Builders of small assembly and test machines ask us for an electric replacement for short air cylinders.
We already make NEMA 17 stepper motors and want to offer a ball screw electric cylinder of that frame size.

1. Volume is 2,000 a year at a middle price. The tooling of our motor line may be shared.
2. The stroke is 75 mm. Running into either end at full motor force must do no damage.
3. It pushes and pulls 150 N at 50 mm/s, and bears 280 N either way at the rod. It moves 10 kg level, carried on the customer's own guide.
4. One full motor step moves the rod 0.03 mm or less. Lost motion between push and pull stays under 0.1 mm.
5. The rod turns no more than 1 degree each way.
6. Retracted length is 220 mm at most, over everything. The body fits within 48 x 48 mm, and a cable outlet may raise one side to 57 mm overall. Loose leads don't count. Mass is 1.1 kg at most.
7. It mounts by its front on a machine plate with four M4 screws on a 32 mm square and a 31 mm hole in the middle. The load has an M8 tapped hole.
8. It runs open loop from the customer's two-phase stepper driver: 24 V, 1.5 A rms a phase.
9. It signals both ends of travel to NPN inputs at 5 to 24 V. The signal points can be shifted without opening the cylinder.
10. Leads are at least 400 mm long. None moves with the rod, and nothing stands out behind the unit.
11. It works indoors, to IP40, for a million double strokes without being opened or greased.

# The design

## What 150 N at 50 mm/s asks of the motor

The lead of the screw sets the motor's speed and torque. I allow 8 N for drag and 90 % for the screw. With a 5 mm lead, 50 mm/s is 600 rpm, and the torque is 158 N x 5 mm / (2π x 0.9) = 0.14 N m. I estimate that a 17 mm stack keeps 0.21 N m at that speed and turns against 0.255 N m near standstill, both still to be measured. The stall force is then 0.255 x 2π x 0.9 / 0.005 - 8 = 280 N, which is the worst steady load in the thrust path.

One full step of 1.8 degrees moves the rod 5 / 200 = 0.025 mm.

## Four choices that fix the layout

| Choice | Option | At the brief's limits | Result |
|---|---|---|---|
| Screw lead | 2 mm | 1,500 rpm; 2.4 mH a phase alone takes 2π x 1,250 x 0.0024 x 1.5 = 28 V | too fast for 24 V |
| | 10 mm | 158 x 10 / (2π x 0.9) = 0.28 N m | over the motor's 0.255 |
| | **5 mm** | 0.14 N m at 600 rpm | taken |
| Motor position | beside the barrel, with a belt | two 42 mm bodies side by side | over 48 mm |
| | behind, with a coupling | about 25 mm more, so 224 mm | over 220 mm |
| | **rotor on the screw's own journal** | 199 mm | taken |
| Keeping the rod from turning | flats on the rod | a round wiper can't close on them | dust gets in |
| | **keys in the barrel** | the rod stays round | taken |
| Thrust bearing | a plain motor's two bearings and a 20 N wave washer | a 150 N load overcomes the washer | rotor shifts |
| | **double-row bearing, both rings clamped** | takes push and pull | taken |

## One shaft from rotor to nut

The screw is 12 mm across, more than its load needs. The size comes from the rear journal, where each step must pass the one before. The thrust bearing has an 8 mm bore, an M8 x 1 locknut clamps its inner ring, and the nut must pass over the rotor's 5.2 mm seat. An 8 mm screw would leave no shoulder for that bearing.

The rotor has two laminated halves of 50 teeth with a ring magnet between them. They sit on a stainless sleeve, because the steel screw would short the magnet. Two slots a quarter turn apart key the halves. That is 12.5 tooth pitches, so one half's teeth face the other's gaps.

The air gap is (25 - 24.86) / 2 = 0.07 mm. The errors of spigot, seats, bearing, run-out and rotor size add up to 0.015 + 0.01 + 0.011 + 0.005 + 0.01 + 0.004 = 0.055 mm. This is why both bells centre in the stator's ground bore.

## Piston, rod and barrel

The ball nut screws into an aluminium piston, and the hollow rod screws onto the piston's nose. The screw's free end runs inside the rod. At the front bumper the nut is still 2.5 mm short of the screw's end.

Two acetal keys run in keyways 6.4 mm wide. They are 6.06 mm wide, so the play is 0.17 mm a side, or 0.6 degrees at 16.8 mm radius. At stall each carries 0.255 / (2 x 0.016) = 8 N. Nut torque and motor torque meet in the barrel, so the load doesn't have to keep the rod from turning.

The barrel is an extrusion, which brings keyways, switch slots and stepped corners out of one die. Along its length only the bore is machined, to 31 H8 for the guide bands; the ends are faced, drilled and tapped. The open corners give room to the heads of the motor screws and to any M4 mounting screw that comes through.

A rubber bumper on each face of the piston meets its stop 1 mm beyond the stroke. At the rear, 280 N on a ring 30 by 25.2 mm is 1.3 MPa. At the front, the chamfers of bush and spigot leave about 146 mm² of contact, so it is 1.9 MPa.

## Sealing inside a 31 mm hole

The plate's hole limits the front boss to 30 mm. A common 33 mm wiper doesn't fit, so I use a narrow one of 27.2 mm ahead of a 28 mm bush. Together they need 13 mm of depth: a 4 mm spigot in the barrel, the 7 mm flange and the 2 mm boss.

## Materials and processes at 2,000 a year

| Pieces | Material | Process | What it asks of the shape |
|---|---|---|---|
| Barrel | 6063-T6 | extruded, sawn, bored, anodised | one section throughout |
| Flanges | 6061-T6 | milled, anodised | spigot and bush seat cut in one set-up |
| Piston | 6061-T6 | turned, milled | round-ended pockets |
| Rod tube | 304 | turned, ground, hard-chromed | straight outside |
| Rod end, rotor sleeve | 303 | turned, milled | relief behind the rod end's threads |
| Bearing retainer | 11SMnPb30 | turned, blackened | two pin holes |
| Bells | A380 | die-cast, seats turned | draft; spigot and seats true to each other |
| Laminations | M400-50A | stamped, bonded, ground | 0.5 mm sheet |
| Coil formers, hood | PA6, PA6-GF30 | moulded | even walls, draft |
| Slider keys | acetal | moulded | cored underside |
| Bumpers | NBR | cut from extruded tube | plain ring |
| Insulating sheet | PET | die-cut | flat |
| Joining board | FR4 | etched | two rows of four pads |

Laminations, formers, rear bell and hood can share the motor line's tools. The front bell needs its own die, since its long pilot houses the thrust bearing.

Bought parts are the screw and nut, bearings, bush, wiper, guide bands, magnets, winding wire, motor cable, wave washer, limit switches and fasteners.

## Leads that stay still

Two magnetic switches lie in slots in the top of the barrel, and a magnet in the piston works them through the wall. Each is locked by its own set screw, so it can be moved from outside. The motor cable is soldered to a small board under a hood on top of the motor and leaves forward. The hood's throat is 5.5 mm wide and grips the 6.5 mm jacket.

## Assembly and service

1. Clamp the thrust bearing in the front bell, pass the screw's journal through and tighten the locknut.
2. Press on the finished rotor, then add tail bearing, stator, rear bell and hood.
3. Screw piston, rod and rod end together outside the barrel, so that the keys take none of that torque.
4. Screw the rear flange to the barrel; its screw heads end up under the motor.
5. Grease the parts, slide the whole drive in from the rear and screw the motor on.
6. Fit the front flange with its wiper and bush, then the switches.

Grease can be added down the hollow rod with the rod end off.

## Check against the brief

| Target | Verdict |
|---|---|
| Stroke 75 mm | met, with 1 mm more to each bumper |
| Running into the ends | 1.9 MPa on the front bumper at stall; that and hits at speed to be tested |
| 150 N at 50 mm/s | 0.14 N m against an estimated 0.21; to be tested |
| 280 N either way | met: 70 N on each M3 screw, 14 MPa, where stainless yields at 210 or more; the thrust bearing bears 1.3 kN at rest |
| 10 kg level | met: 5 N at 0.5 m/s², plus the guide's friction, 29 N at a coefficient of 0.3, out of 150 N |
| Step 0.03 mm | met, 0.025 mm |
| Lost motion 0.1 mm | bearing about 0.03, keys 0.016 or 0.026 in the widest keyway, the rotor's lag at 150 N about 0.02; this leaves about 0.02 for the nut's own play, which its order must limit; to be tested |
| Rod turn 1 degree | 0.6 degrees at nominal sizes, but 0.27 / 16.8 rad = 0.9 degrees with the keyway's general tolerance of ±0.2 mm, before the key's own; both widths need closer tolerances, and key wear is to be tested |
| Size | met: 199 mm long, 43 mm square, 44 mm over the switches, 51 mm over the hood |
| Mass 1.1 kg | met: 0.88 kg specified; a sum by pieces gives nearer 0.93, to be weighed |
| Plate and load | met: M4 on 32 mm, 30 mm boss, M8 stud |
| 24 V, 1.5 A | about 21 V needed at full speed; to be tested |
| End signals | NPN switches for 5 to 24 V; both switches slide; set 27 and 90 mm behind the mounting face they trip 10 and 8 mm before the ends, and at about 17 and 98 mm they should trip at the ends; to be tested |
| Leads | met: 500 mm, fixed to the frame, nothing behind the motor |
| IP40 | to be tested; the barrel breathes through the motor |
| A million double strokes | screw met: (6,100 / 150)³ = 67,000 million turns against 30 million; thrust bearing met, even at double load: (5,200 / 300)³ = 5,200 million; bush, guide bands, keys, wiper and grease to be tested |
| Middle price | not costed; needs quotes for 2,000 a year before release |

These weak spots remain:

- There is no brake. Without current, an upright load can drive the screw backward. The brief asks only for a level load; upright use would need a brake.
- Side load belongs on the outside guide. At full stroke, 1 N across the stud's tip puts about 3.5 N on the bush. The side load we can allow has yet to be worked out.
- The motor screws engage only 3.5 mm of thread in the cast bell. Their tightening torque must be proved on castings.
- If the machine plate covers the notch in the front flange, a switch can be replaced only with the cylinder off the plate. I have to ask the buyer if that will do or if the plate can be cut away there.

design.py (build123d, millimetres) builds the pieces and their assembly, and ends with product, the parts list, where each made piece names the folder of its shop programs. Its other words: bodies: what moves as one, the first standing still; joins: how the copies of a body hold; joints: a tree, each at 0 in the pose drawn; flexible: thin and springy; stops: copies that meet at the end of a range; couples: gears, screws, belts and cables; cables: drawn only; order: each copy with the way it comes from, and how far; show: about six seconds of the product at work; stands: false if it is held, hung or bolted down; mounted: what a wall, door or bench holds; in_place: wound, tied or threaded where it sits; yearly: how many are made in a year; spec: the ratings, loads, sizes and flows of such a product; drives: what moves each axis; tools: tool points with their payload; unit: two parts of one bought reducer or screw; tolerances: datums, sizes and fits that matter, by piece. Part 1 of 2:

FILE: design.py
"""Ball screw electric cylinder: NEMA 17 stepper, 12 x 5 ball screw, 75 mm stroke.

The cylinder lies along y and pushes toward -y. Most pieces are drawn with their own z along that axis and their own y upward.
"""
import math

from build123d import *


STROKE = 75
OVERTRAVEL = 1  # from each end of the stroke to its bumper
EDGE = 0.3  # edge break
LEAD_IN = 0.5  # chamfer on seats and spigots
THREAD_IN = 0.7  # chamfer at the start of a fine thread
SLIP = 0.04  # a pilot is this much under its bore
SWELL = 0.04  # the pressed bush opens the spigot round it by this much
FINE = 1  # pitch of the threads in rod, piston, front bell and locknut
RELIEF_W = 2  # relief groove behind a fine thread
RELIEF_UNDER = 1.6  # an outside relief is this much under the thread
RELIEF_OVER = 0.3  # an inside relief is this much over it

# Screws
M2, M3, M4 = 2, 3, 4
PITCH = {2: 0.4, 3: 0.5, 4: 0.7, 8: 1.25}
CLEAR = {2: 2.4, 3: 3.4}
CAP_L, CAP_HEAD_D, CAP_HEAD_H, CAP_KEY = 10, 5.5, 3, 2.5  # ISO 4762 M3
CAP_SEAT_D, CAP_SEAT_DEPTH = 6.2, 3.3
TIE_L, TIE_HEAD_D, TIE_HEAD_H = 25, 5.6, 2.4  # ISO 7045 M3
HOOD_SCREW_L, HOOD_HEAD_D, HOOD_HEAD_H = 5, 4, 1.6  # ISO 7045 M2
SET_SCREW_L = 5
DOWEL_D, DOWEL_L, DOWEL_IN, DOWEL_GRIP = 3, 8, 5, 0.02  # ISO 2338

# Barrel
BARREL_W, BARREL_L = 42.5, 128
LOBE_W = 24.5  # width of each flat between the stepped corners
LOBE_R, STEP_R = 1.5, 3
BORE = 31
KEYWAY_W, KEYWAY_TO, KEYWAY_R = 6.4, 17.6, 0.4
SLOT_X, SLOT_UP = 4, 19
SLOT_D, SLOT_MOUTH, SLOT_LIP_R = 4.4, 3.2, 0.25  # round slot for 4 mm cylinder switches
END_SCREW_X, END_SCREW_Y = 17.5, 8.75
END_THREAD_DEPTH, END_DRILL_DEPTH = 8, 10
END_SCREWS = [(i * END_SCREW_X, k * END_SCREW_Y) for i, k in ((1, 1), (-1, 1), (-1, -1), (1, -1))]
FRONT_DOWELS = [(7.5, -17.5)]  # off centre, so that the flange fits one way only
REAR_DOWELS = [(-7.5, -17.5), (7.5, -17.5)]

# Flanges
FLANGE_W, FLANGE_R = 43, 3
FRONT_T, REAR_T = 7, 6.5
BOSS_D, BOSS_H = 30, 2
NOTCH_W, NOTCH_DEPTH, NOTCH_R = 14, 5, 2  # lets the switches into their slots
MOUNT_PITCH, MOUNT_SINK_D = 32, 4.5  # four M4 for the machine frame
MOTOR_PITCH = 31  # NEMA 17
MOUNT_HOLES = [(i * MOUNT_PITCH / 2, k * MOUNT_PITCH / 2) for i, k in ((1, 1), (-1, 1), (-1, -1), (1, -1))]
MOTOR_HOLES = [(i * MOTOR_PITCH / 2, k * MOTOR_PITCH / 2) for i, k in ((1, 1), (-1, 1), (-1, -1), (1, -1))]
MOUTH_D = 25.8
SPIGOT_D, SPIGOT_L = BORE - SLIP - SWELL, 4
DOWEL_HOLE_D, DOWEL_HOLE_DEPTH = 3.05, 4.5  # the flanges slip over their dowels
PASSAGE_D = 31.2  # the piston and the motor's pilot pass through the rear flange
KEY_PASS_W, KEY_PASS_TO, KEY_PASS_R = 7.4, 18, 1.7
BUSH_D, BUSH_L = 28, 10  # wrapped bush to ISO 3547
BUSH_LEAD, BUSH_LEAD_ANGLE, BUSH_JOINT = 0.6, 20, 0.3
WIPER_D, WIPER_W, WIPER_GRIP = 27.2, 2, 0.1  # the gland, and how much the wiper's heel is over it
WIPER_HEEL_BORE, WIPER_THROAT = 25.4, 25.1  # the heel stays clear of the rod
WIPER_LIP_D, WIPER_LIP_L, WIPER_LIP_T = 24.5, 1, 0.3  # the lip leans out through the mouth

# Rod and rod end
ROD_D, ROD_CHROME = 25, 0.025
ROD_PLAY = 0.05 + 2 * ROD_CHROME  # the rod is drawn as ground, before it is plated
ROD_LEAD, ROD_LEAD_ANGLE = 0.5, 30  # leads the rod into bush and wiper
ROD_OUT = 4.5  # ahead of the flange when retracted
ROD_MOUTH_D, ROD_MOUTH_DEPTH = 21, 1
PLUG_THREAD, PLUG_L = 18, 9
PLUG_BORE_D, PLUG_BORE_DEPTH = 12, 6
ROD_WALL_L = 11  # length of the thick front wall that takes the rod end
COLLAR_D, COLLAR_L = 20, 4
FLATS, FLATS_L, FLATS_TURN = 18, 3, 30
STUD_D, STUD_L, STUD_TIP = 8, 16, 0.8  # M8 for the load
STUD_NECK_D, STUD_NECK_L = 6.4, 2

# Piston
PISTON_D, PISTON_L, PISTON_HOLE = 30.4, 38, 14
NECK_D = 24.9  # carries the front bumper, and is the shoulder for the rod
NOSE_THREAD, NOSE_L, NOSE_PILOT_D, NOSE_PILOT_L = 22, 11, 22.5, 2
BAND_W, BAND_T, BAND_PLAY, BAND_GAP, BAND_FROM_END = 4, 1.5, 0.1, 1.5, 1.5
BAND_TURNS = [45, 225]  # their gaps lie clear of the keyways
KEY_W, KEY_L, KEY_H, KEY_FLOOR, KEY_AT = 6, 16, 3.8, 13.3, 23
KEY_CORE_W, KEY_CORE_DEPTH, KEY_GRIP = 2, 2, 0.06
MAGNET_L, MAGNET_W, MAGNET_T, MAGNET_FLOOR, MAGNET_AT = 4, 4, 2, 12.9, 26  # 8 mT at a switch that trips at 3; a longer one would trip it again with each end
MAGNET_PLAY = 0.2
MAGNET_TURNS = [0, 180]  # one lies under the switches whichever way round the keys go in
BUMPER_D, BUMPER_HOLE, BUMPER_T = 30, 25.2, 2

# Ball screw and nut
SCREW_D, SCREW_LEAD, SCREW_L = 12, 5, 124
SCREW_KEY, SCREW_KEY_DEPTH = 4, 5  # a hexagon key holds the free end while the locknut is tightened
BALL_D, BALL_CIRCLE, RACE_R, RACE_FROM = 2, 12.4, 1.08, 2.5
CIRCUITS, CIRCUIT_BALLS = 3, 17  # a full circuit has 20 that touch each other
DEFLECTOR_D, RETURN_ARC, RETURN_LIFT = 10, 64, 1.05
NUT_D, NUT_L, NUT_THREAD, NUT_NOSE_L, NUT_BORE = 24, 38, 20, 10, 12.8
NUT_PROUD = 1  # behind the piston
NUT_SLOT_W, NUT_SLOT_DEPTH = 3, 1.5  # for a face spanner

# Motor
MOTOR_W, BELL_T, STACK_L = 42, 8.5, 17
BELL_CORNER_D, BELL_CORNER_R, BELL_BACK_R = 54, 1, 0.5
STACK_CORNER, STACK_CORNER_R = 7.3, 3
BELL_DRAFT, POCKET_DRAFT = 0.7, 2
POCKET_APOTHEM, POCKET_DEPTH, POCKET_CORNER_R, POCKET_R = 18.3, 4.5, 1.5, 0.8
HUB_D, HUB_SPIGOT_L, HUB_SLIP, HUB_LEAD = 26, 1.2, 0.01, 0.2  # the spigots centre the bells in the stator
PILOT_L = 11.5  # reaches through the rear flange into the barrel
THRUST_BORE, THRUST_D, THRUST_W, THRUST_RING_D = 8, 22, 11, 12.5  # double-row angular contact bearing 30/8
TAIL_BORE, TAIL_D, TAIL_W, TAIL_RING_D = 5, 16, 5, 8.4  # bearing 625
THRUST_AT, SHOULDER_D = 3.5, 19  # from the stack
LOCKNUT_AF, LOCKNUT_T = 13, 4  # thin nut M8 x 1
JOURNAL_GRIP = 0.005  # k5 under the tail bearing
ROTOR_SEAT_D = 5.2  # the locknut's 6.92 core passes over this seat
ROTOR_GRIP = 0.015  # ground r5 in a reamed H6: the loosest pair, 0.007 tight, still carries 2 N m
ROTOR_SEAT_LEAD, ROTOR_SEAT_LAND, ROTOR_WAIST = 1, 4, 0.2  # the seat bears on two lands, which take 3.5 kN to press
ROTOR_STOP_D = 6.7  # square shoulder for the rotor, below the root of the locknut's thread
RETAINER_THREAD, RETAINER_L, RETAINER_HOLE = 24, 5.5, 14
RETAINER_NOSE_D, RETAINER_NOSE_L, RETAINER_RECESS = 21.6, 1, 0.5
PIN_D, PIN_DEPTH, PIN_CIRCLE = 2, 3, 18.4  # for a pin spanner
WAVE_D, WAVE_HOLE, WAVE_T, WAVE_H = 15.6, 12.8, 0.2, 0.9  # 1.9 high when free
TAIL_RECESS_D, TAIL_RECESS_DEPTH = 12, 1
TIE_SEAT_D, TIE_SEAT_DEPTH = 5.8, 4.5
TIE_HOLE = 3.3
WINDOW_W = 12  # in the top of the rear bell, for the board

# Laminations
SHEET_T = 0.5
STATOR_BORE, AIR_GAP = 25, 0.07
POLES, POLE_TEETH, POLE_W = 8, 6, 4.8
SHOE_BACK, YOKE, SLOT_OPENING, SLOT_CORNER_R = 14.1, 18, 1.4, 0.3
ROTOR_TEETH, GAP_W, GAP_DEPTH = 50, 1, 0.5
ROTOR_BORE, ROTOR_SHEETS = 9, 12
TAB_W, TAB_TO = 2, 3.9  # keys each sheet to the sleeve
DIE_PILOT_D, DIE_PILOT_CIRCLE = 2, 16
ROTOR_MAGNET_D, ROTOR_MAGNET_HOLE, ROTOR_MAGNET_T = 23, 10.5, 1.5

# Rotor sleeve. It is non-magnetic, so that the steel screw does not short the magnet.
SLEEVE_L, SLEEVE_PLAY, SLEEVE_BORE_LEAD = 15, 0.08, 0.2
SLEEVE_COLLAR_D, SLEEVE_COLLAR_L = 10.4, 1.4  # thinner than the magnet, so that both halves lie on the magnet
TAB_SLOT_W, TAB_SLOT_FLOOR = 2.04, 3.7
HALF_TURNS = [0, 90]  # of the front and rear slot: a quarter turn is 12.5 tooth pitches, which sets one half's teeth on the other's gaps

# Winding
FORMER_T, FORMER_PLAY, FORMER_H, LINER_L, FORMER_DRAFT = 0.8, 0.05, 3.6, 8.4, 0.5
LIP_W, RIM_W, LINER_OPENING = 9.6, 13, 1.8
COIL_W, WIRE_D = 11.8, 0.37
PHASE_AMPS, PHASE_OHMS = 1.5, 1.7
TRAY_WALL, TRAY_TOP, CHEEK_TOP, BOARD_SEAT_H = 0.9, 23.3, 20.8, 2.4
BOARD_W, BOARD_H, BOARD_T, BOARD_R, BOARD_PLAY = 9, 8.6, 1, 0.5, 0.1
PAD_PITCH, PAD_ROW, PAD_D, PAD_HOLE = 2, 2.7, 1.5, 0.9
FOIL_T, FOIL_APOTHEM, FOIL_HOLE, FOIL_TAB_W, FOIL_TAB_TO = 0.25, 17.3, 28.5, 10, 20.5

# Cable hood
HOOD_W, HOOD_L, HOOD_H = 24, 11, 8.5
HOOD_LEDGE_H, HOOD_SLOPE_W, HOOD_TOP_W = 4.3, 20, 12
HOOD_FROM_BACK, HOOD_DRAFT, HOOD_EDGE_R = 2.7, 1, 0.4
SHUT_OFF = 3  # lean of the faces on which the halves of a mould meet
HOOD_COLLAR_D, HOOD_COLLAR_L = 11, 1.5
HOOD_SCREW_X, HOOD_SCREW_Y, HOOD_SEAT_D, HOOD_SEAT_H = 8.6, 2.2, 4.8, 1.8
HOOD_WALL, HOOD_ROOM_W, HOOD_ROOM_R = 1.3, 10.4, 0.4
CABLE_D, CORE_D = 6.5, 1.3
THROAT_W, THROAT_H = 5.5, 5.7  # the mouth narrows to an edge that bites the jacket against the motor

# Limit switches
SWITCH_D, SWITCH_L, SWITCH_RIB_W, SWITCH_TOP = 4, 23, 2.8, 3
SWITCH_SCREW_AT, SWITCH_LAMP_AT, SWITCH_LAMP_L, SWITCH_LAMP_W = 2.3, 8.5, 2.6, 1.8
# Slot, and station of the front end. Here they trip 10 and 8 short of the stroke's ends; slid to about 17 and 98 they trip at the ends.
SWITCHES = [(-SLOT_X, 27), (SLOT_X, 90)]
LEAD_D = 2.7

# Stations along the axis, rearward from the mounting face
AXIS_H = FLANGE_W / 2
BARREL_END = FRONT_T + BARREL_L
MOTOR_FACE = BARREL_END + REAR_T
STACK_FRONT = MOTOR_FACE + BELL_T
STACK_BACK = STACK_FRONT + STACK_L
MOTOR_BACK = STACK_BACK + BELL_T
PISTON_BACK = MOTOR_FACE - PILOT_L - BUMPER_T - OVERTRAVEL
PISTON_FRONT = PISTON_BACK - PISTON_L
ROD_BACK = PISTON_FRONT - BUMPER_T
SCREW_SHOULDER = STACK_FRONT - THRUST_AT - THRUST_W
HOOD_AT = MOTOR_BACK - HOOD_FROM_BACK - HOOD_L / 2

# Sizes that follow from the above
ROD_L = ROD_BACK + ROD_OUT
NOSE_AT = PISTON_L + BUMPER_T
ROD_THREAD_DEPTH = NOSE_L + 1.5 * FINE
NUT_SEAT_DEPTH = NUT_L - NUT_NOSE_L - NUT_PROUD
BAND_SEAT_D = BORE - BAND_PLAY - 2 * BAND_T
BAND_GROOVE_W = BAND_W + 0.2
BAND_GROOVES = [BAND_FROM_END, PISTON_L - BAND_FROM_END - BAND_GROOVE_W]
STATOR_SHEETS = round(STACK_L / SHEET_T)
ROTOR_D = STATOR_BORE - 2 * AIR_GAP
ROTOR_HALF_L = ROTOR_SHEETS * SHEET_T
ROTOR_L = 2 * ROTOR_HALF_L + ROTOR_MAGNET_T
ROTOR_FRONT = STACK_FRONT + (STACK_L - ROTOR_L) / 2
SLEEVE_AT = STACK_FRONT + (STACK_L - SLEEVE_L) / 2
SLEEVE_SEAT_L = (SLEEVE_L - SLEEVE_COLLAR_L) / 2
TAIL_AT = SLEEVE_AT + SLEEVE_L
HUB_SPIGOT_D = STATOR_BORE - HUB_SLIP
RETAINER_RELIEF_AT = THRUST_AT + THRUST_W - RELIEF_W / 2
TAIL_SEAT_DEPTH = TAIL_AT - STACK_BACK + TAIL_W + WAVE_H
BOARD_UP = YOKE + BOARD_H / 2
PAD_XS = [(i - 1.5) * PAD_PITCH for i in range(4)]
CABLE_UP = CABLE_D / 2  # the cable lies on the motor
SWITCH_LIFT = math.sqrt((SLOT_D / 2 + SLOT_LIP_R) ** 2 - (SLOT_MOUTH / 2 + SLOT_LIP_R) ** 2) - math.sqrt((SWITCH_D / 2 + SLOT_LIP_R) ** 2 - (SLOT_MOUTH / 2 + SLOT_LIP_R) ** 2)  # its screw jacks it against the lips

BASE = (Align.CENTER, Align.CENTER, Align.MIN)
TOP = (Align.CENTER, Align.CENTER, Align.MAX)


def turned(points):
    """Half section of a round piece, from (diameter, z) corners."""
    with BuildSketch(Plane.XZ) as half:
        Polygon(*[(d / 2, z) for d, z in points], align=None)
    return half.sketch


def polar(radius, degrees):
    return radius * math.cos(math.radians(degrees)), radius * math.sin(math.radians(degrees))


def circles(part, d, *zs):
    """The round edges of diameter d at those heights."""
    return [e for e in part.edges().filter_by(GeomType.CIRCLE) if abs(2 * e.radius - d) < 1e-3 and any(abs(e.arc_center.Z - z) < 1e-3 for z in zs)]


# ---------------------------------------------------------------- housing


def barrel_section(bore=BORE):
    with BuildSketch() as section:
        RectangleRounded(LOBE_W, BARREL_W, LOBE_R)
        RectangleRounded(BARREL_W, LOBE_W, LOBE_R)
        fillet([v for v in section.vertices() if abs(abs(v.X) - LOBE_W / 2) + abs(abs(v.Y) - LOBE_W / 2) < 1e-3], STEP_R)
        with Locations((-SLOT_X, SLOT_UP), (SLOT_X, SLOT_UP)):
            Circle(SLOT_D / 2, mode=Mode.SUBTRACT)
            Rectangle(SLOT_MOUTH, SLOT_D, align=(Align.CENTER, Align.MIN), mode=Mode.SUBTRACT)
        fillet([v for v in section.vertices() if abs(abs(abs(v.X) - SLOT_X) - SLOT_MOUTH / 2) < 1e-3], SLOT_LIP_R)
        Circle(bore / 2, mode=Mode.SUBTRACT)
        RectangleRounded(2 * KEYWAY_TO, KEYWAY_W, KEYWAY_R, mode=Mode.SUBTRACT)
    return section.sketch


def make_barrel():
    with BuildPart() as barrel:
        extrude(barrel_section(), amount=BARREL_L)
        for z, way, dowels in ((0, 1, REAR_DOWELS), (BARREL_L, -1, FRONT_DOWELS)):
            revolve(turned([(0, z), (BORE + 2 * LEAD_IN, z), (BORE - 2 * LEAD_IN, z + way * 2 * LEAD_IN), (0, z + way * 2 * LEAD_IN)]), Axis.Z, mode=Mode.SUBTRACT)
            with BuildSketch(Plane.XY.offset(z)):
                with Locations(*END_SCREWS):
                    Circle(M3 / 2)
            extrude(amount=way * END_THREAD_DEPTH, mode=Mode.SUBTRACT)
            with BuildSketch(Plane.XY.offset(z)):
                with Locations(*END_SCREWS):
                    Circle((M3 - PITCH[M3]) / 2)
            extrude(amount=way * END_DRILL_DEPTH, mode=Mode.SUBTRACT)
            with BuildSketch(Plane.XY.offset(z)):
                with Locations(*dowels):
                    Circle((DOWEL_D - DOWEL_GRIP) / 2)
            extrude(amount=way * (DOWEL_IN + LEAD_IN), mode=Mode.SUBTRACT)
    return barrel.part


def switch_notch():
    with BuildSketch() as notch:
        with Locations((0, FLANGE_W / 2)):
            RectangleRounded(NOTCH_W, 2 * NOTCH_DEPTH, NOTCH_R)
    return notch.sketch


def make_front_flange():
    with BuildPart() as flange:
        with BuildSketch():
            RectangleRounded(FLANGE_W, FLANGE_W, FLANGE_R)
        extrude(amount=FRONT_T)
        chamfer(flange.edges().group_by(Axis.Z)[0], EDGE)
        extrude(switch_notch(), amount=FRONT_T, mode=Mode.SUBTRACT)
        chamfer(flange.edges().group_by(Axis.Z)[-1], EDGE)
        with Locations((0, 0, FRONT_T)):
            Cylinder(BOSS_D / 2, BOSS_H, align=BASE)
        Cylinder(SPIGOT_D / 2, SPIGOT_L, align=TOP)
        Hole(MOUTH_D / 2)
        with Locations((0, 0, -SPIGOT_L)):
            Cylinder(WIPER_D / 2, BUSH_L + WIPER_W, align=BASE, mode=Mode.SUBTRACT)
            Cylinder(BUSH_D / 2, BUSH_L, align=BASE, mode=Mode.SUBTRACT)
        chamfer(circles(flange, SPIGOT_D, -SPIGOT_L) + circles(flange, BUSH_D, -SPIGOT_L), EDGE)
        chamfer(circles(flange, BOSS_D, FRONT_T + BOSS_H), LEAD_IN)
        with Locations(Plane.XY.offset(FRONT_T)):
            with Locations(*END_SCREWS):
                CounterBoreHole(CLEAR[M3] / 2, CAP_SEAT_D / 2, CAP_SEAT_DEPTH)
            with Locations(*MOUNT_HOLES):
                CounterSinkHole(M4 / 2, MOUNT_SINK_D / 2, counter_sink_angle=90)
        with Locations(*FRONT_DOWELS):
            Cylinder(DOWEL_HOLE_D / 2, DOWEL_HOLE_DEPTH, align=BASE, mode=Mode.SUBTRACT)
    return flange.part


def rear_flange_passage():
    with BuildSketch() as passage:
        Circle(PASSAGE_D / 2)
        RectangleRounded(2 * KEY_PASS_TO, KEY_PASS_W, KEY_PASS_R)
    return passage.sketch


def make_rear_flange():
    with BuildPart() as flange:
        with BuildSketch():
            RectangleRounded(FLANGE_W, FLANGE_W, FLANGE_R)
        extrude(amount=REAR_T)
        chamfer(flange.edges().filter_by(Plane.XY), EDGE)
        extrude(rear_flange_passage(), amount=REAR_T, mode=Mode.SUBTRACT)
        revolve(turned([(0, 0), (PASSAGE_D + 2 * EDGE, 0), (PASSAGE_D - 2 * EDGE, 2 * EDGE), (0, 2 * EDGE)]), Axis.Z, mode=Mode.SUBTRACT)
        with Locations(*MOTOR_HOLES):
            Hole(CLEAR[M3] / 2)
        with Locations(*[(x, y, REAR_T) for x, y in REAR_DOWELS]):
            Hole(DOWEL_HOLE_D / 2, DOWEL_HOLE_DEPTH)
        with Locations(Plane.XY.reverse()):  # these heads lie under the motor
            with Locations(*END_SCREWS):
                CounterBoreHole(CLEAR[M3] / 2, CAP_SEAT_D / 2, CAP_SEAT_DEPTH)
    return flange.part


def make_rod_bush():
    """Drawn as pressed in; its joint lies at the side."""
    with BuildPart() as bush:
        Cylinder(BUSH_D / 2, BUSH_L, align=BASE)
        chamfer(bush.edges().filter_by(GeomType.CIRCLE), BUSH_LEAD, angle=BUSH_LEAD_ANGLE, reference=bush.faces().filter_by(GeomType.CYLINDER)[0])
        Hole(ROD_D / 2)
        chamfer(circles(bush, ROD_D, 0, BUSH_L), EDGE)
        Box(BUSH_D, BUSH_JOINT, BUSH_L, align=(Align.MIN, Align.CENTER, Align.MIN), mode=Mode.SUBTRACT)
    return bush.part


def make_wiper():
    """The heel stands on z = 0, against the bush."""
    heel, tip = WIPER_D + WIPER_GRIP, WIPER_W + WIPER_LIP_L
    with BuildPart() as wiper:
        revolve(turned([(WIPER_HEEL_BORE, 0), (heel, 0), (heel, WIPER_W), (WIPER_THROAT + 2 * WIPER_LIP_T, WIPER_W),
                        (WIPER_LIP_D + 2 * WIPER_LIP_T, tip), (WIPER_LIP_D, tip), (WIPER_THROAT, WIPER_W)]), Axis.Z)
    return wiper.part


# ---------------------------------------------------------------- rod and piston


def make_rod_tube():
    with BuildPart() as rod:
        Cylinder((ROD_D - ROD_PLAY) / 2, ROD_L, align=BASE)
        chamfer(circles(rod, ROD_D - ROD_PLAY, ROD_L), ROD_LEAD, angle=ROD_LEAD_ANGLE, reference=rod.faces().filter_by(GeomType.CYLINDER)[0])
        Hole(PLUG_THREAD / 2)
        Cylinder((NOSE_THREAD - FINE) / 2, ROD_L - ROD_WALL_L, align=BASE, mode=Mode.SUBTRACT)
        Cylinder(NOSE_THREAD / 2, ROD_THREAD_DEPTH, align=BASE, mode=Mode.SUBTRACT)
        Cylinder(NOSE_PILOT_D / 2, NOSE_PILOT_L + LEAD_IN, align=BASE, mode=Mode.SUBTRACT)
        with Locations((0, 0, ROD_L)):
            Cylinder(ROD_MOUTH_D / 2, ROD_MOUTH_DEPTH, align=TOP, mode=Mode.SUBTRACT)
        chamfer(circles(rod, NOSE_PILOT_D, 0), EDGE)
    return rod.part


def make_rod_end():
    with BuildPart() as end:
        Cylinder(COLLAR_D / 2, COLLAR_L, align=BASE)
        Cylinder(STUD_NECK_D / 2, COLLAR_L + STUD_NECK_L, align=BASE)
        with Locations((0, 0, COLLAR_L + STUD_L)):
            Cylinder(STUD_D / 2, STUD_L - STUD_NECK_L, align=TOP)
        Cylinder((PLUG_THREAD - RELIEF_UNDER) / 2, RELIEF_W, align=TOP)
        with Locations((0, 0, -RELIEF_W)):
            Cylinder(PLUG_THREAD / 2, PLUG_L - RELIEF_W, align=TOP)
        with Locations((0, 0, -PLUG_L)):
            Cylinder(PLUG_BORE_D / 2, PLUG_BORE_DEPTH, align=BASE, mode=Mode.SUBTRACT)
        chamfer(circles(end, STUD_D, COLLAR_L + STUD_L), STUD_TIP)
        chamfer(circles(end, PLUG_THREAD, -PLUG_L), THREAD_IN)
        chamfer(circles(end, COLLAR_D, COLLAR_L), EDGE)
        with BuildSketch(Plane.XY.offset(COLLAR_L)):
            Rectangle(2 * COLLAR_D, COLLAR_D)
            Rectangle(FLATS, COLLAR_D, mode=Mode.SUBTRACT)
        extrude(amount=-FLATS_L, mode=Mode.SUBTRACT)
    return end.part


def make_piston():
    with BuildPart() as piston:
        Cylinder(PISTON_D / 2, PISTON_L, align=BASE)
        Cylinder(NECK_D / 2, NOSE_AT, align=BASE)
        with Locations((0, 0, NOSE_AT)):
            Cylinder((NOSE_PILOT_D - SLIP) / 2, NOSE_PILOT_L, align=BASE)
            Cylinder((NOSE_THREAD - RELIEF_UNDER) / 2, NOSE_L, align=BASE)
        with Locations((0, 0, NOSE_AT + NOSE_L)):
            Cylinder(NOSE_THREAD / 2, NOSE_L - NOSE_PILOT_L - RELIEF_W, align=TOP)
        Hole(PISTON_HOLE / 2)
        Cylinder(NUT_D / 2, NUT_SEAT_DEPTH, align=BASE, mode=Mode.SUBTRACT)
        Cylinder(NUT_THREAD / 2, PISTON_L, align=BASE, mode=Mode.SUBTRACT)
        with Locations((0, 0, PISTON_L)):
            Cylinder((NUT_THREAD + RELIEF_OVER) / 2, RELIEF_W, align=TOP, mode=Mode.SUBTRACT)
        chamfer(circles(piston, PISTON_D, 0, PISTON_L) + circles(piston, NUT_D, 0) + circles(piston, NOSE_PILOT_D - SLIP, NOSE_AT + NOSE_PILOT_L), EDGE)
        chamfer(circles(piston, NOSE_THREAD, NOSE_AT + NOSE_L), THREAD_IN)
        for z in BAND_GROOVES:
            revolve(turned([(BAND_SEAT_D, z), (BORE, z), (BORE, z + BAND_GROOVE_W), (BAND_SEAT_D, z + BAND_GROOVE_W)]), Axis.Z, mode=Mode.SUBTRACT)
        for side in (-1, 1):
            with BuildSketch(Plane.YZ.offset(side * KEY_FLOOR)):
                with Locations((0, KEY_AT)):
                    SlotOverall(KEY_L, KEY_W, rotation=90)
            extrude(amount=side * KEY_H, mode=Mode.SUBTRACT)
        for turn in MAGNET_TURNS:
            with BuildSketch(Plane.XZ.rotated((0, 0, turn)).offset(-MAGNET_FLOOR)):
                with Locations((0, MAGNET_AT)):
                    SlotCenterToCenter(MAGNET_L, MAGNET_W + MAGNET_PLAY, rotation=90)
            extrude(amount=-2 * MAGNET_T, mode=Mode.SUBTRACT)
    return piston.part


def make_slider_key():
    with BuildPart() as key:
        with BuildSketch():
            SlotOverall(KEY_L - KEY_GRIP, KEY_W + KEY_GRIP)
        extrude(amount=KEY_H)
        chamfer(key.edges().filter_by(Plane.XY), EDGE)
        with BuildSketch():
            SlotOverall(KEY_L - KEY_W + KEY_CORE_W, KEY_CORE_W)
        extrude(amount=KEY_CORE_DEPTH, taper=POCKET_DRAFT, mode=Mode.SUBTRACT)
    return key.part


def make_guide_band():
    with BuildPart() as band:
        with BuildSketch():
            Circle((BORE - BAND_PLAY) / 2)
            Circle(BAND_SEAT_D / 2, mode=Mode.SUBTRACT)
            Rectangle(BORE, BAND_GAP, align=(Align.MIN, Align.CENTER), mode=Mode.SUBTRACT)
        extrude(amount=BAND_W)
    return band.part


def make_bumper():
    with BuildPart() as bumper:
        Cylinder(BUMPER_D / 2, BUMPER_T, align=BASE)
        Hole(BUMPER_HOLE / 2)
    return bumper.part


def make_sensor_magnet():
    with BuildPart() as magnet:
        Box(MAGNET_W, MAGNET_L, MAGNET_T, align=BASE)
    return magnet.part


# ---------------------------------------------------------------- ball screw


def race(start, turns):
    """The right-hand ball track, turn by turn, from the height start on +x."""
    with BuildPart() as one_turn:
        with BuildSketch(Plane.XZ):
            with Locations((BALL_CIRCLE / 2, 0)):
                Circle(RACE_R)
        sweep(path=Edge.make_helix(SCREW_LEAD, SCREW_LEAD, BALL_CIRCLE / 2), is_frenet=True)
    return [Pos(0, 0, start + k * SCREW_LEAD) * one_turn.part for k in range(turns)]


def track(angle):
    """A ball's centre on its circuit. The deflector, at angle 0, lifts it over the screw's land and sets it back one lead."""
    t = min(max(angle / RETURN_ARC + 0.5, 0), 1)
    x, y = polar(BALL_CIRCLE / 2 + RETURN_LIFT * math.sin(math.pi * t), angle)
    return Vector(x, y, SCREW_LEAD * (angle / 360 + 0.5 - t ** 3 * (10 - 15 * t + 6 * t * t)))


def ball_places():
    circuit = Edge.make_spline([track(a) for a in range(-180, 180, 4)], periodic=True)
    return [Location(circuit @ (k / CIRCUIT_BALLS)) for k in range(CIRCUIT_BALLS)]


NUT_RACE_FROM = (RACE_FROM - (SCREW_SHOULDER - PISTON_BACK - NUT_PROUD)) % SCREW_LEAD
DEFLECTORS = [Location((0, 0, NUT_RACE_FROM + SCREW_LEAD * (k + 1.5 + a / 360)), a) for k in range(CIRCUITS) for a in [90 + k * 360 / CIRCUITS]]


def deflector_pocket():
    with BuildPart() as pocket:
        with BuildSketch(Plane.YZ):
            Circle(DEFLECTOR_D / 2)
        extrude(amount=NUT_D)
    return pocket.part


def make_deflector():
    channel = Edge.make_spline([track(a) for a in range(-RETURN_ARC, RETURN_ARC + 1, 16)])
    with BuildPart() as plug:
        Cylinder(NUT_D / 2 - EDGE, 2 * DEFLECTOR_D, rotation=(0, 0, 180))
        Cylinder(NUT_BORE / 2, 2 * DEFLECTOR_D, rotation=(0, 0, 180), mode=Mode.SUBTRACT)
        add(deflector_pocket(), mode=Mode.INTERSECT)
        with BuildSketch(Plane(channel @ 0, z_dir=channel % 0)):
            Circle(RACE_R + 0.1)
        sweep(path=channel, mode=Mode.SUBTRACT)
    return plug.part


def make_ball():
    with BuildPart() as ball:
        Sphere(BALL_D / 2)
    return ball.part


def make_ball_screw():
    """z = 0 is the shoulder that bears on the thrust bearing; the journals point to -z."""
    seat, journal = ROTOR_SEAT_D + ROTOR_GRIP, TAIL_BORE + JOURNAL_GRIP
    stop, tail = SCREW_SHOULDER - SLEEVE_AT, SCREW_SHOULDER - TAIL_AT
    waist_from, waist_to = stop - ROTOR_SEAT_LAND, tail + ROTOR_SEAT_LEAD + ROTOR_SEAT_LAND
    with BuildPart() as screw:
        Cylinder(SCREW_D / 2, SCREW_L, align=BASE)
        Cylinder(THRUST_BORE / 2, -stop, align=TOP)
        chamfer(circles(screw, THRUST_BORE, stop), (THRUST_BORE - ROTOR_STOP_D) / 2)
        revolve(turned([(0, stop), (seat, stop), (seat, waist_from), (seat - ROTOR_WAIST, waist_from - ROTOR_SEAT_LEAD), (seat - ROTOR_WAIST, waist_to + ROTOR_SEAT_LEAD), (seat, waist_to),
                        (seat, tail + ROTOR_SEAT_LEAD), (journal, tail), (journal, tail - TAIL_W), (0, tail - TAIL_W)]), Axis.Z)
        chamfer(circles(screw, journal, tail - TAIL_W) + circles(screw, SCREW_D, SCREW_L), LEAD_IN)
        with BuildSketch(Plane.XY.offset(SCREW_L)):
            RegularPolygon(SCREW_KEY / 2, 6, major_radius=False)
        extrude(amount=-SCREW_KEY_DEPTH, mode=Mode.SUBTRACT)
        for turn in race(RACE_FROM, math.ceil(SCREW_L / SCREW_LEAD)):
            add(turn, mode=Mode.SUBTRACT)
    return screw.part


def make_ball_nut():
    body_l = NUT_L - NUT_NOSE_L
    with BuildPart() as nut:
        Cylinder((NUT_D - SLIP) / 2, body_l, align=BASE)
        Cylinder((NUT_THREAD - RELIEF_UNDER) / 2, NUT_L, align=BASE)
        with Locations((0, 0, NUT_L)):
            Cylinder(NUT_THREAD / 2, NUT_NOSE_L - RELIEF_W, align=TOP)
        Hole(NUT_BORE / 2)
        chamfer(circles(nut, NUT_D - SLIP, 0, body_l) + circles(nut, NUT_THREAD, NUT_L), LEAD_IN)
        Box(NUT_D, NUT_SLOT_W, NUT_SLOT_DEPTH, align=BASE, mode=Mode.SUBTRACT)
        for turn in race(NUT_RACE_FROM + SCREW_LEAD, CIRCUITS + 2):
            add(turn, mode=Mode.SUBTRACT)
        for place in DEFLECTORS:
            add(place * deflector_pocket(), mode=Mode.SUBTRACT)
    return nut.part


# ---------------------------------------------------------------- motor


def bell_outline():
    with BuildSketch() as outline:
        Rectangle(MOTOR_W, MOTOR_W)
        Circle(BELL_CORNER_D / 2, mode=Mode.INTERSECT)
        fillet(outline.vertices(), BELL_CORNER_R)
    return outline.sketch


def octagon(apothem):
    with BuildSketch() as shape:
        RegularPolygon(apothem, POLES, major_radius=False, rotation=180 / POLES)
    return shape.sketch


def bell_body(rear=False):
    """What the two bells share as cast: the plate, the pocket for the coil heads, and the hub in it. The rear one has a window and a rounded back."""
    with BuildPart() as pocket:
        with BuildSketch() as mouth:
            add(octagon(POCKET_APOTHEM))
            fillet(mouth.vertices(), POCKET_CORNER_R)
        extrude(amount=POCKET_DEPTH, taper=POCKET_DRAFT)
        Cone(HUB_D / 2, HUB_D / 2 + POCKET_DEPTH * math.tan(math.radians(POCKET_DRAFT)), POCKET_DEPTH, align=BASE, mode=Mode.SUBTRACT)
        fillet(pocket.edges().group_by(Axis.Z)[-1], POCKET_R)
    with BuildPart() as bell:
        extrude(bell_outline(), amount=BELL_T, taper=BELL_DRAFT)
        add(pocket.part, mode=Mode.SUBTRACT)
        if rear:
            fillet(bell.edges().group_by(Axis.Z)[-1], BELL_BACK_R)
            with BuildSketch():
                with Locations((0, MOTOR_W / 2)):
                    Rectangle(WINDOW_W, 2 * (MOTOR_W / 2 - FOIL_APOTHEM + POCKET_R))
            extrude(amount=POCKET_DEPTH, taper=SHUT_OFF, mode=Mode.SUBTRACT)
    return bell.part


def make_front_bell():
    mouth = BELL_T + PILOT_L
    with BuildPart() as bell:
        add(bell_body())
        Cylinder(HUB_SPIGOT_D / 2, HUB_SPIGOT_L, align=TOP)
        with Locations((0, 0, BELL_T)):
            Cylinder((BORE - SLIP) / 2, PILOT_L, align=BASE)
        Hole(SHOULDER_D / 2)
        with Locations((0, 0, mouth)):
            Cylinder(THRUST_D / 2, mouth - THRUST_AT, align=TOP, mode=Mode.SUBTRACT)
            Cylinder(RETAINER_THREAD / 2, mouth - RETAINER_RELIEF_AT, align=TOP, mode=Mode.SUBTRACT)
        with Locations((0, 0, RETAINER_RELIEF_AT)):
            Cylinder((RETAINER_THREAD + RELIEF_OVER) / 2, RELIEF_W, align=BASE, mode=Mode.SUBTRACT)
        chamfer(circles(bell, BORE - SLIP, mouth) + circles(bell, THRUST_D, RETAINER_RELIEF_AT), EDGE)
        chamfer(circles(bell, HUB_SPIGOT_D, -HUB_SPIGOT_L), HUB_LEAD)
        with Locations(*MOTOR_HOLES):
            Hole(M3 / 2)
    return bell.part


HOOD_SCREWS = [(side * HOOD_SCREW_X, HOOD_AT + HOOD_SCREW_Y - STACK_BACK) for side in (-1, 1)]  # across, and behind the stack
HOOD_THREAD_DEPTH = 4.8  # runs out in the pocket


def make_rear_bell():
    with BuildPart() as bell:
        add(bell_body(rear=True))
        Cylinder(HUB_SPIGOT_D / 2, HUB_SPIGOT_L, align=TOP)
        with Locations((0, 0, -HUB_SPIGOT_L)):
            Cylinder(TAIL_D / 2, HUB_SPIGOT_L + TAIL_SEAT_DEPTH, align=BASE, mode=Mode.SUBTRACT)
            Cylinder(TAIL_RECESS_D / 2, HUB_SPIGOT_L + TAIL_SEAT_DEPTH + TAIL_RECESS_DEPTH, align=BASE, mode=Mode.SUBTRACT)
        chamfer(circles(bell, TAIL_D, -HUB_SPIGOT_L), EDGE)
        chamfer(circles(bell, HUB_SPIGOT_D, -HUB_SPIGOT_L), HUB_LEAD)
        with Locations(Plane.XY.offset(BELL_T)):
            with Locations(*MOTOR_HOLES):
                CounterBoreHole(CLEAR[M3] / 2, TIE_SEAT_D / 2, TIE_SEAT_DEPTH)
        with BuildSketch(Plane.XZ.offset(-MOTOR_W / 2)):
            with Locations(*HOOD_SCREWS):
                Circle(M2 / 2)
        extrude(amount=HOOD_THREAD_DEPTH, mode=Mode.SUBTRACT)
    return bell.part


def make_bearing_retainer():
    with BuildPart() as ring:
        Cylinder(RETAINER_NOSE_D / 2, RETAINER_NOSE_L, align=BASE)
        with Locations((0, 0, RETAINER_L)):
            Cylinder(RETAINER_THREAD / 2, RETAINER_L - RETAINER_NOSE_L, align=TOP)
        Hole(RETAINER_HOLE / 2)
        Cylinder(SHOULDER_D / 2, RETAINER_RECESS, align=BASE, mode=Mode.SUBTRACT)  # it bears on the outer ring only
        chamfer(circles(ring, RETAINER_THREAD, RETAINER_NOSE_L, RETAINER_L), THREAD_IN)
        with Locations((0, 0, RETAINER_L)):
            with PolarLocations(PIN_CIRCLE / 2, 2):
                Hole(PIN_D / 2, PIN_DEPTH)
    return ring.part


def slot_corners(inset=0.0):
    """Corners of the winding slot between the pole on +x and the next one."""
    half = math.tan(math.pi / POLES)
    near, far, flank = SHOE_BACK + inset, YOKE - inset, POLE_W / 2 + inset
    side = [(near, near * half), (near, flank), (far, flank), (far, far * half)]
    c, s = polar(1, 360 / POLES)
    return side + [(u * c + v * s, u * s - v * c) for u, v in side[2:0:-1]]


TOOTH_GAPS = [pole * 360 / POLES + (k - POLE_TEETH / 2 + 1) * 360 / ROTOR_TEETH for pole in range(POLES) for k in range(POLE_TEETH - 1)]


def stator_outline():
    with BuildSketch() as outline:
        Rectangle(MOTOR_W, MOTOR_W)
        chamfer(outline.vertices(), STACK_CORNER)
        fillet(outline.vertices(), STACK_CORNER_R)
    return outline.sketch


def winding_slot():
    with BuildSketch() as slot:
        Polygon(*slot_corners(), align=None)
        fillet([v for v in slot.vertices() if (Vector(v) - Vector(slot_corners()[0])).length > 1e-3], SLOT_CORNER_R)
        Rectangle(YOKE - 1, SLOT_OPENING, rotation=180 / POLES, align=(Align.MIN, Align.CENTER))
    return slot.sketch


def make_stator_lamination():
    with BuildPart() as sheet:
        with BuildSketch():
            add(stator_outline())
            Circle(STATOR_BORE / 2, mode=Mode.SUBTRACT)
            with PolarLocations(0, POLES):
                add(winding_slot(), mode=Mode.SUBTRACT)
            with Locations(*[Location(polar(STATOR_BORE / 2, a), a) for a in TOOTH_GAPS]):
                Rectangle(2 * GAP_DEPTH, GAP_W, mode=Mode.SUBTRACT)
            with Locations(*MOTOR_HOLES):
                Circle(TIE_HOLE / 2, mode=Mode.SUBTRACT)
        extrude(amount=SHEET_T)
    return sheet.part


def rotor_bore():
    """The tab lies on a line of symmetry of the teeth, so a sheet is right either way up."""
    with BuildSketch() as bore:
        Circle(ROTOR_BORE / 2)
        with Locations((TAB_TO, 0)):
            Rectangle(ROTOR_BORE, TAB_W, align=(Align.MIN, Align.CENTER), mode=Mode.SUBTRACT)
    return bore.sketch


def make_rotor_lamination():
    with BuildPart() as sheet:
        with BuildSketch():
            Circle(ROTOR_D / 2)
            add(rotor_bore(), mode=Mode.SUBTRACT)
            with PolarLocations(ROTOR_D / 2, ROTOR_TEETH):
                Rectangle(2 * GAP_DEPTH, GAP_W, mode=Mode.SUBTRACT)
            with PolarLocations(DIE_PILOT_CIRCLE / 2, 4):
                Circle(DIE_PILOT_D / 2, mode=Mode.SUBTRACT)
        extrude(amount=SHEET_T)
    return sheet.part


def make_rotor_sleeve():
    """One half of the rotor goes on from each end, its tabs in that end's slot. Turned end for end, it sets the same half pitch."""
    with BuildPart() as sleeve:
        Cylinder((ROTOR_BORE - SLEEVE_PLAY) / 2, SLEEVE_L, align=BASE)
        with Locations((0, 0, SLEEVE_L / 2)):
            Cylinder(SLEEVE_COLLAR_D / 2, SLEEVE_COLLAR_L)
        Hole(ROTOR_SEAT_D / 2)
        chamfer(circles(sleeve, ROTOR_BORE - SLEEVE_PLAY, 0, SLEEVE_L), EDGE)
        chamfer(circles(sleeve, ROTOR_SEAT_D, 0, SLEEVE_L), SLEEVE_BORE_LEAD)
        for z, turn in zip((0, SLEEVE_L), HALF_TURNS):
            with BuildSketch(Plane.YZ.rotated((0, 0, turn)).offset(TAB_SLOT_FLOOR)):
                with Locations((0, z)):
                    SlotCenterToCenter(2 * SLEEVE_SEAT_L, TAB_SLOT_W, rotation=90)
            extrude(amount=SLEEVE_COLLAR_D, mode=Mode.SUBTRACT)
    return sleeve.part


def make_rotor_magnet():
    with BuildPart() as magnet:
        Cylinder(ROTOR_MAGNET_D / 2, ROTOR_MAGNET_T, align=BASE)
        Hole(ROTOR_MAGNET_HOLE / 2)
    return magnet.part


def liner_section(thinning):
    """The U of nylon that lines one slot, open toward the rotor."""
    with BuildSketch() as liner:
        Polygon(*slot_corners(FORMER_PLAY + thinning), align=None)
        Polygon(*slot_corners(FORMER_PLAY + FORMER_T - thinning), align=None, mode=Mode.SUBTRACT)
        Rectangle(YOKE - 1, LINER_OPENING + 2 * thinning, rotation=180 / POLES, align=(Align.MIN, Align.CENTER), mode=Mode.SUBTRACT)
    return liner.sketch


def make_front_coil_former():
    inner, outer = SHOE_BACK + FORMER_PLAY, YOKE - FORMER_PLAY
    with BuildPart() as liner:
        loft([liner_section(0), Pos(0, 0, -LINER_L) * liner_section(LINER_L * math.tan(math.radians(FORMER_DRAFT)))], ruled=True)
    with BuildPart() as former:
        with BuildSketch():
            add(octagon(outer))
            add(octagon(inner), mode=Mode.SUBTRACT)
            with PolarLocations(0, POLES):
                Polygon(*slot_corners(FORMER_PLAY + FORMER_T), align=None, mode=Mode.SUBTRACT)
                Rectangle(YOKE - 1, LINER_OPENING, rotation=180 / POLES, align=(Align.MIN, Align.CENTER), mode=Mode.SUBTRACT)
        extrude(amount=FORMER_T)
        with PolarLocations(0, POLES):
            add(liner.part)
        with BuildSketch(Plane.XY.offset(FORMER_T)):  # lips and rim hold the coil heads
            with PolarLocations(inner + FORMER_T / 2, POLES):
                Rectangle(FORMER_T, LIP_W)
            with PolarLocations(outer - FORMER_T / 2, POLES):
                Rectangle(FORMER_T, RIM_W)
        extrude(amount=FORMER_H - FORMER_T, taper=FORMER_DRAFT)
    return former.part


def make_rear_coil_former():
    foot, inside = YOKE - FORMER_PLAY - FORMER_T / 2, BOARD_W + 2 * BOARD_PLAY
    upright = (Align.CENTER, Align.MIN)
    with BuildPart() as former:
        add(make_front_coil_former())
        with BuildSketch():  # floor of the tray for the board
            with Locations((0, foot)):
                Rectangle(inside, TRAY_TOP - foot, align=upright)
                Rectangle(inside + 2 * TRAY_WALL, CHEEK_TOP - foot, align=upright)
        extrude(amount=FORMER_T)
        with BuildSketch(Plane.XY.offset(FORMER_T)):  # its seat
            with Locations((0, foot)):
                Rectangle(inside, TRAY_TOP - foot, align=upright)
                Rectangle(inside - 2 * FORMER_T, TRAY_TOP - TRAY_WALL - foot, align=upright, mode=Mode.SUBTRACT)
        extrude(amount=BOARD_SEAT_H - FORMER_T)
        with BuildSketch(Plane.XY.offset(FORMER_T)):  # its cheeks
            with Locations((0, foot)):
                Rectangle(inside + 2 * TRAY_WALL, CHEEK_TOP - foot, align=upright)
                Rectangle(inside, CHEEK_TOP - foot, align=upright, mode=Mode.SUBTRACT)
        extrude(amount=BOARD_SEAT_H + BOARD_T - FORMER_T)
    return former.part


def make_stator_coil():
    """Round the pole on +x, with z = 0 in the middle of the stack."""
    skin = FORMER_PLAY + FORMER_T
    with BuildPart() as coil:
        with BuildSketch(Plane.YZ.offset(SHOE_BACK + skin)):
            RectangleRounded(COIL_W, STACK_L + 2 * FORMER_H, COIL_W / 2 - POLE_W / 2 - skin)
            Rectangle(POLE_W + 2 * skin, STACK_L + 2 * FORMER_T, mode=Mode.SUBTRACT)
        extrude(amount=YOKE - SHOE_BACK - 2 * skin)
    return coil.part


def foil_outline():
    with BuildSketch() as outline:
        add(octagon(FOIL_APOTHEM))
        Rectangle(FOIL_TAB_W, FOIL_TAB_TO, align=(Align.CENTER, Align.MIN))
        fillet(outline.vertices(), POCKET_CORNER_R / 2)
    return outline.sketch


def make_insulating_sheet():
    with BuildPart() as foil:
        extrude(foil_outline(), amount=FOIL_T)
        Hole(FOIL_HOLE / 2)
    return foil.part


def make_joining_board():
    with BuildPart() as board:
        with BuildSketch():
            RectangleRounded(BOARD_W, BOARD_H, BOARD_R)
            with GridLocations(PAD_PITCH, 2 * PAD_ROW, len(PAD_XS), 2):
                Circle(PAD_HOLE / 2, mode=Mode.SUBTRACT)
        extrude(amount=BOARD_T)
    return board.part


def hood_profile(wall=0.0):
    """The hood seen from the front; with wall, the room inside it."""
    lean = HOOD_LEDGE_H * math.tan(math.radians(HOOD_DRAFT))
    side = [(HOOD_W / 2 - wall, 0), (HOOD_W / 2 - wall - lean, HOOD_LEDGE_H - wall), (HOOD_SLOPE_W / 2 - wall / 2, HOOD_LEDGE_H - wall), (HOOD_TOP_W / 2 - wall / 2, HOOD_H - wall)]
    with BuildSketch(Plane.XZ) as profile:
        Polygon(*side, *[(-x, z) for x, z in side[::-1]], align=None)
    return profile.sketch


def arch(width, centre_h):
    """A round top on straight legs, which open a little toward the foot."""
    flare = centre_h * math.tan(math.radians(HOOD_DRAFT))
    with BuildSketch(Plane.XZ) as shape:
        with BuildLine():
            Polyline((-width / 2, centre_h), (-width / 2 - flare, 0), (width / 2 + flare, 0), (width / 2, centre_h))
            ThreePointArc((width / 2, centre_h), (0, centre_h + width / 2), (-width / 2, centre_h))
        make_face()
    return shape.sketch


def drafted_block(width, front, back, height, draft=HOOD_DRAFT):
    with BuildPart() as block:
        with BuildSketch():
            with Locations((0, (front + back) / 2)):
                Rectangle(width, back - front)
        extrude(amount=height, taper=draft)
    return block.part


def hood_room():
    """All that is open toward the motor: the rooms for the board and the cores, and the cable's mouth."""
    inner = HOOD_L / 2 - HOOD_WALL
    with BuildPart() as board_room:
        add(drafted_block(HOOD_ROOM_W, HOOD_WALL - inner, inner, HOOD_H - HOOD_WALL))
        fillet([e for e in board_room.edges() if e.center().Z > EDGE], HOOD_ROOM_R)
    with BuildPart() as room:
        extrude(hood_profile(HOOD_WALL), amount=HOOD_L, both=True)
        add(drafted_block(2 * HOOD_W, -inner, HOOD_SCREW_Y - HOOD_SEAT_D / 2 - HOOD_WALL, HOOD_H), mode=Mode.INTERSECT)
        fillet([e for e in room.edges() if e.center().Z > EDGE], HOOD_ROOM_R)
        add(board_room.part)
        throat = Pos(0, -inner) * arch(THROAT_W, THROAT_H - THROAT_W / 2)
        loft([Pos(0, -HOOD_L / 2 - HOOD_COLLAR_L) * arch(CABLE_D, CABLE_UP), throat], ruled=True)
        extrude(throat, amount=HOOD_WALL, dir=(0, 1, 0))
    return room.part


def make_cable_hood():
    """It stands on z = 0, the cable's mouth toward -y."""
    with BuildPart() as collar:
        extrude(arch(HOOD_COLLAR_D, HOOD_H - HOOD_COLLAR_D / 2 - 0.1), amount=HOOD_L, both=True)
        add(drafted_block(2 * HOOD_W, -HOOD_L / 2 - HOOD_COLLAR_L, 0, HOOD_H, SHUT_OFF), mode=Mode.INTERSECT)
        fillet(collar.faces().sort_by(Axis.Y)[0].edges().sort_by(Axis.Z)[1:], EDGE)
    with BuildPart() as hood:
        extrude(hood_profile(), amount=HOOD_L, both=True)
        add(drafted_block(2 * HOOD_W, -HOOD_L / 2, HOOD_L / 2, HOOD_H), mode=Mode.INTERSECT)
        fillet([e for e in hood.edges() if e.center().Z > EDGE], HOOD_EDGE_R)
        add(collar.part)
        add(hood_room(), mode=Mode.SUBTRACT)
        with Locations(*[(side * HOOD_SCREW_X, HOOD_SCREW_Y, HOOD_SEAT_H) for side in (-1, 1)]):
            Cone(HOOD_SEAT_D / 2 - 0.1, HOOD_SEAT_D / 2, HOOD_H - HOOD_SEAT_H, align=BASE, mode=Mode.SUBTRACT)
            Hole(CLEAR[M2] / 2)
    return hood.part


# ---------------------------------------------------------------- standard parts


def make_limit_switch():
    """Its front end lies on z = 0, the lead leaves toward -z."""
    with BuildPart() as switch:
        with BuildSketch():
            Circle(SWITCH_D / 2)
            Rectangle(SWITCH_RIB_W, SWITCH_TOP, align=(Align.CENTER, Align.MIN))
            fillet([v for v in vertices() if v.Y > SWITCH_TOP - 1e-3], EDGE)
        extrude(amount=-SWITCH_L)
        with BuildSketch(Plane.XZ):
            with Locations((0, -SWITCH_SCREW_AT)):
                Circle(M2 / 2)
        extrude(amount=SWITCH_D, both=True, mode=Mode.SUBTRACT)
        with Locations((0, SWITCH_TOP, -SWITCH_LAMP_AT)):
            Box(SWITCH_LAMP_W, EDGE, SWITCH_LAMP_L, mode=Mode.SUBTRACT)
    return switch.part


def make_switch_screw():
    with BuildPart() as screw:
        Cylinder(M2 / 2, SET_SCREW_L, align=TOP)
        chamfer(circles(screw, M2, -SET_SCREW_L), LEAD_IN)
        Box(M2, EDGE, 0.8, align=TOP, mode=Mode.SUBTRACT)
    return screw.part

def make_cap_screw():
    with BuildPart() as screw:
        Cylinder(CAP_HEAD_D / 2, CAP_HEAD_H, align=BASE)
        Cylinder(M3 / 2, CAP_L, align=TOP)
        chamfer(circles(screw, CAP_HEAD_D, CAP_HEAD_H) + circles(screw, M3, -CAP_L), EDGE)
        with BuildSketch(Plane.XY.offset(CAP_HEAD_H)):
            RegularPolygon(CAP_KEY / 2, 6, major_radius=False)
        extrude(amount=-0.55 * CAP_HEAD_H, mode=Mode.SUBTRACT)
    return screw.part


def pan_screw(d, length, head_d, head_h):
    with BuildPart() as screw:
        Cylinder(head_d / 2, head_h, align=BASE)
        fillet(circles(screw, head_d, head_h), head_h / 2)
        Cylinder(d / 2, length, align=TOP)
        chamfer(circles(screw, d, -length), d / 10)
        with BuildSketch(Plane.XY.offset(head_h)):
            Rectangle(d, d / 4)
            Rectangle(d / 4, d)
        extrude(amount=-0.6 * head_h, mode=Mode.SUBTRACT)
    return screw.part


def make_tie_screw():
    return pan_screw(M3, TIE_L, TIE_HEAD_D, TIE_HEAD_H)


def make_hood_screw():
    return pan_screw(M2, HOOD_SCREW_L, HOOD_HEAD_D, HOOD_HEAD_H)


def make_dowel():
    with BuildPart() as dowel:
        Cylinder(DOWEL_D / 2, DOWEL_L, align=BASE)
        chamfer(dowel.edges().filter_by(GeomType.CIRCLE), DOWEL_D / 10)
    return dowel.part


def make_locknut():
    corners = LOCKNUT_AF / math.cos(math.pi / 6)
    with BuildPart() as nut:
        with BuildSketch():
            RegularPolygon(LOCKNUT_AF / 2, 6, major_radius=False)
        extrude(amount=LOCKNUT_T)
        revolve(turned([(THRUST_BORE, 0), (LOCKNUT_AF - 1, 0), (corners + 0.2, 0.9), (corners + 0.2, LOCKNUT_T - 0.9), (LOCKNUT_AF - 1, LOCKNUT_T), (THRUST_BORE, LOCKNUT_T)]), Axis.Z, mode=Mode.INTERSECT)
    return nut.part


def ball_rows(width, rows):
    return [(0, 0, width * (k + 0.5) / rows) for k in range(rows)]


def bearing_inner(bore, ring_d, width, rows=1):
    row_w = width / rows
    with BuildPart() as ring:
        Cylinder(ring_d / 2, width, align=BASE)
        Hole(bore / 2)
        chamfer(circles(ring, bore, 0, width), EDGE)
        with Locations(*ball_rows(width, rows)):
            Torus(ring_d / 2 + row_w / 8, row_w / 4, mode=Mode.SUBTRACT)
    return ring.part


def bearing_outer(d, ring_d, width, rows=1):
    """The outer ring, with the balls and both shields."""
    row_w = width / rows
    with BuildPart() as ring:
        Cylinder(d / 2, width, align=BASE)
        Hole(ring_d / 2 + 0.05)
        chamfer(circles(ring, d, 0, width), EDGE)
        with Locations((0, 0, 0), (0, 0, width)):
            Cylinder(d / 2 - 2, 2 * EDGE, mode=Mode.SUBTRACT)
        with Locations(*ball_rows(width, rows)):
            Torus(ring_d / 2 + row_w / 8, row_w / 4 - 0.02)
    return ring.part


def make_thrust_bearing_inner():
    return bearing_inner(THRUST_BORE, THRUST_RING_D, THRUST_W, rows=2)


def make_thrust_bearing_outer():
    return bearing_outer(THRUST_D, THRUST_RING_D, THRUST_W, rows=2)


def make_tail_bearing_inner():
    return bearing_inner(TAIL_BORE, TAIL_RING_D, TAIL_W)


def make_tail_bearing_outer():
    return bearing_outer(TAIL_D, TAIL_RING_D, TAIL_W)


def make_wave_washer():
    wave = (WAVE_H - WAVE_T) / 2
    rims = [Edge.make_spline([(*polar(d / 2, a), wave + wave * math.cos(math.radians(3 * a))) for a in range(0, 360, 10)], periodic=True) for d in (WAVE_HOLE, WAVE_D)]
    with BuildPart() as washer:
        extrude(Face.make_surface_from_curves(*rims), amount=WAVE_T, dir=(0, 0, 1))
    return washer.part


# ---------------------------------------------------------------- assembly


def ahead(station, x=0.0, up=0.0, turn=0.0):
    """Places a piece at a station with its z toward the rod end."""
    return Location((x, station, AXIS_H + up), (90, 0, turn))


def astern(station, x=0.0, up=0.0, turn=0.0):
    """Places a piece at a station with its z toward the back of the motor."""
    return Location((x, station, AXIS_H + up), (-90, 0, 180 + turn))


def upright(station, x=0.0, up=0.0):
    return Location((x, station, AXIS_H + up))


if __name__ == "__main__":
    cap_screw, tie_screw, hood_screw, dowel = make_cap_screw(), make_tie_screw(), make_hood_screw(), make_dowel()
    stator_sheet, rotor_sheet, coil = make_stator_lamination(), make_rotor_lamination(), make_stator_coil()
    key, band, bumper, magnet = make_slider_key(), make_guide_band(), make_bumper(), make_sensor_magnet()
    deflector, ball = make_deflector(), make_ball()
    switch, switch_screw = make_limit_switch(), make_switch_screw()
    assembly = Compound(children=[
        ahead(BARREL_END) * make_barrel(),  # Barrel-1
        ahead(FRONT_T) * make_front_flange(),  # Front flange-1
        ahead(MOTOR_FACE) * make_rear_flange(),  # Rear flange-1
        ahead(FRONT_T + SPIGOT_L) * make_rod_bush(),  # Rod bush-1
        ahead(FRONT_T + SPIGOT_L - BUSH_L) * make_wiper(),  # Wiper-1
        *[ahead(FRONT_T + DOWEL_IN, x, up) * dowel for x, up in FRONT_DOWELS],  # Dowel
        *[astern(BARREL_END - DOWEL_IN, x, up) * dowel for x, up in REAR_DOWELS],  # Dowel
        *[ahead(CAP_SEAT_DEPTH, x, up) * cap_screw for x, up in END_SCREWS],  # Cap screw
        *[astern(MOTOR_FACE - CAP_SEAT_DEPTH, x, up) * cap_screw for x, up in END_SCREWS],  # Cap screw
        *[ahead(BARREL_END, x, up) * cap_screw for x, up in MOTOR_HOLES],  # Cap screw
        ahead(ROD_BACK) * make_rod_tube(),  # Rod tube-1
        ahead(ROD_MOUTH_DEPTH - ROD_OUT, turn=FLATS_TURN) * make_rod_end(),  # Rod end-1
        ahead(PISTON_BACK) * make_piston(),  # Piston-1
        *[Location((side * KEY_FLOOR, PISTON_BACK - KEY_AT, AXIS_H), (0, side * 90, 90)) * key for side in (-1, 1)],  # Slider key
        *[ahead(PISTON_BACK - z - (BAND_GROOVE_W - BAND_W) / 2, turn=turn) * band for z, turn in zip(BAND_GROOVES, BAND_TURNS)],  # Guide band
        *[ahead(station) * bumper for station in (PISTON_FRONT, PISTON_BACK + BUMPER_T)],  # Bumper
        *[upright(PISTON_BACK - MAGNET_AT) * Rot(0, turn, 0) * Pos(0, 0, MAGNET_FLOOR) * magnet for turn in MAGNET_TURNS],  # Sensor magnet
        ahead(PISTON_BACK + NUT_PROUD) * make_ball_nut(),  # Ball nut-1
        *[ahead(PISTON_BACK + NUT_PROUD) * place * deflector for place in DEFLECTORS],  # Deflector
        *[ahead(PISTON_BACK + NUT_PROUD) * place * spot * ball for place in DEFLECTORS for spot in ball_places()],  # Ball
        ahead(SCREW_SHOULDER) * make_ball_screw(),  # Ball screw-1
        ahead(STACK_FRONT) * make_front_bell(),  # Front bell-1
        astern(SCREW_SHOULDER) * make_thrust_bearing_inner(),  # Thrust bearing inner-1
        astern(SCREW_SHOULDER) * make_thrust_bearing_outer(),  # Thrust bearing outer-1
        ahead(SCREW_SHOULDER) * make_bearing_retainer(),  # Bearing retainer-1
        astern(SCREW_SHOULDER + THRUST_W) * make_locknut(),  # Locknut-1
        astern(SLEEVE_AT) * make_rotor_sleeve(),  # Rotor sleeve-1
        *[astern(ROTOR_FRONT + k * SHEET_T, turn=HALF_TURNS[0]) * rotor_sheet for k in range(ROTOR_SHEETS)],  # Rotor lamination
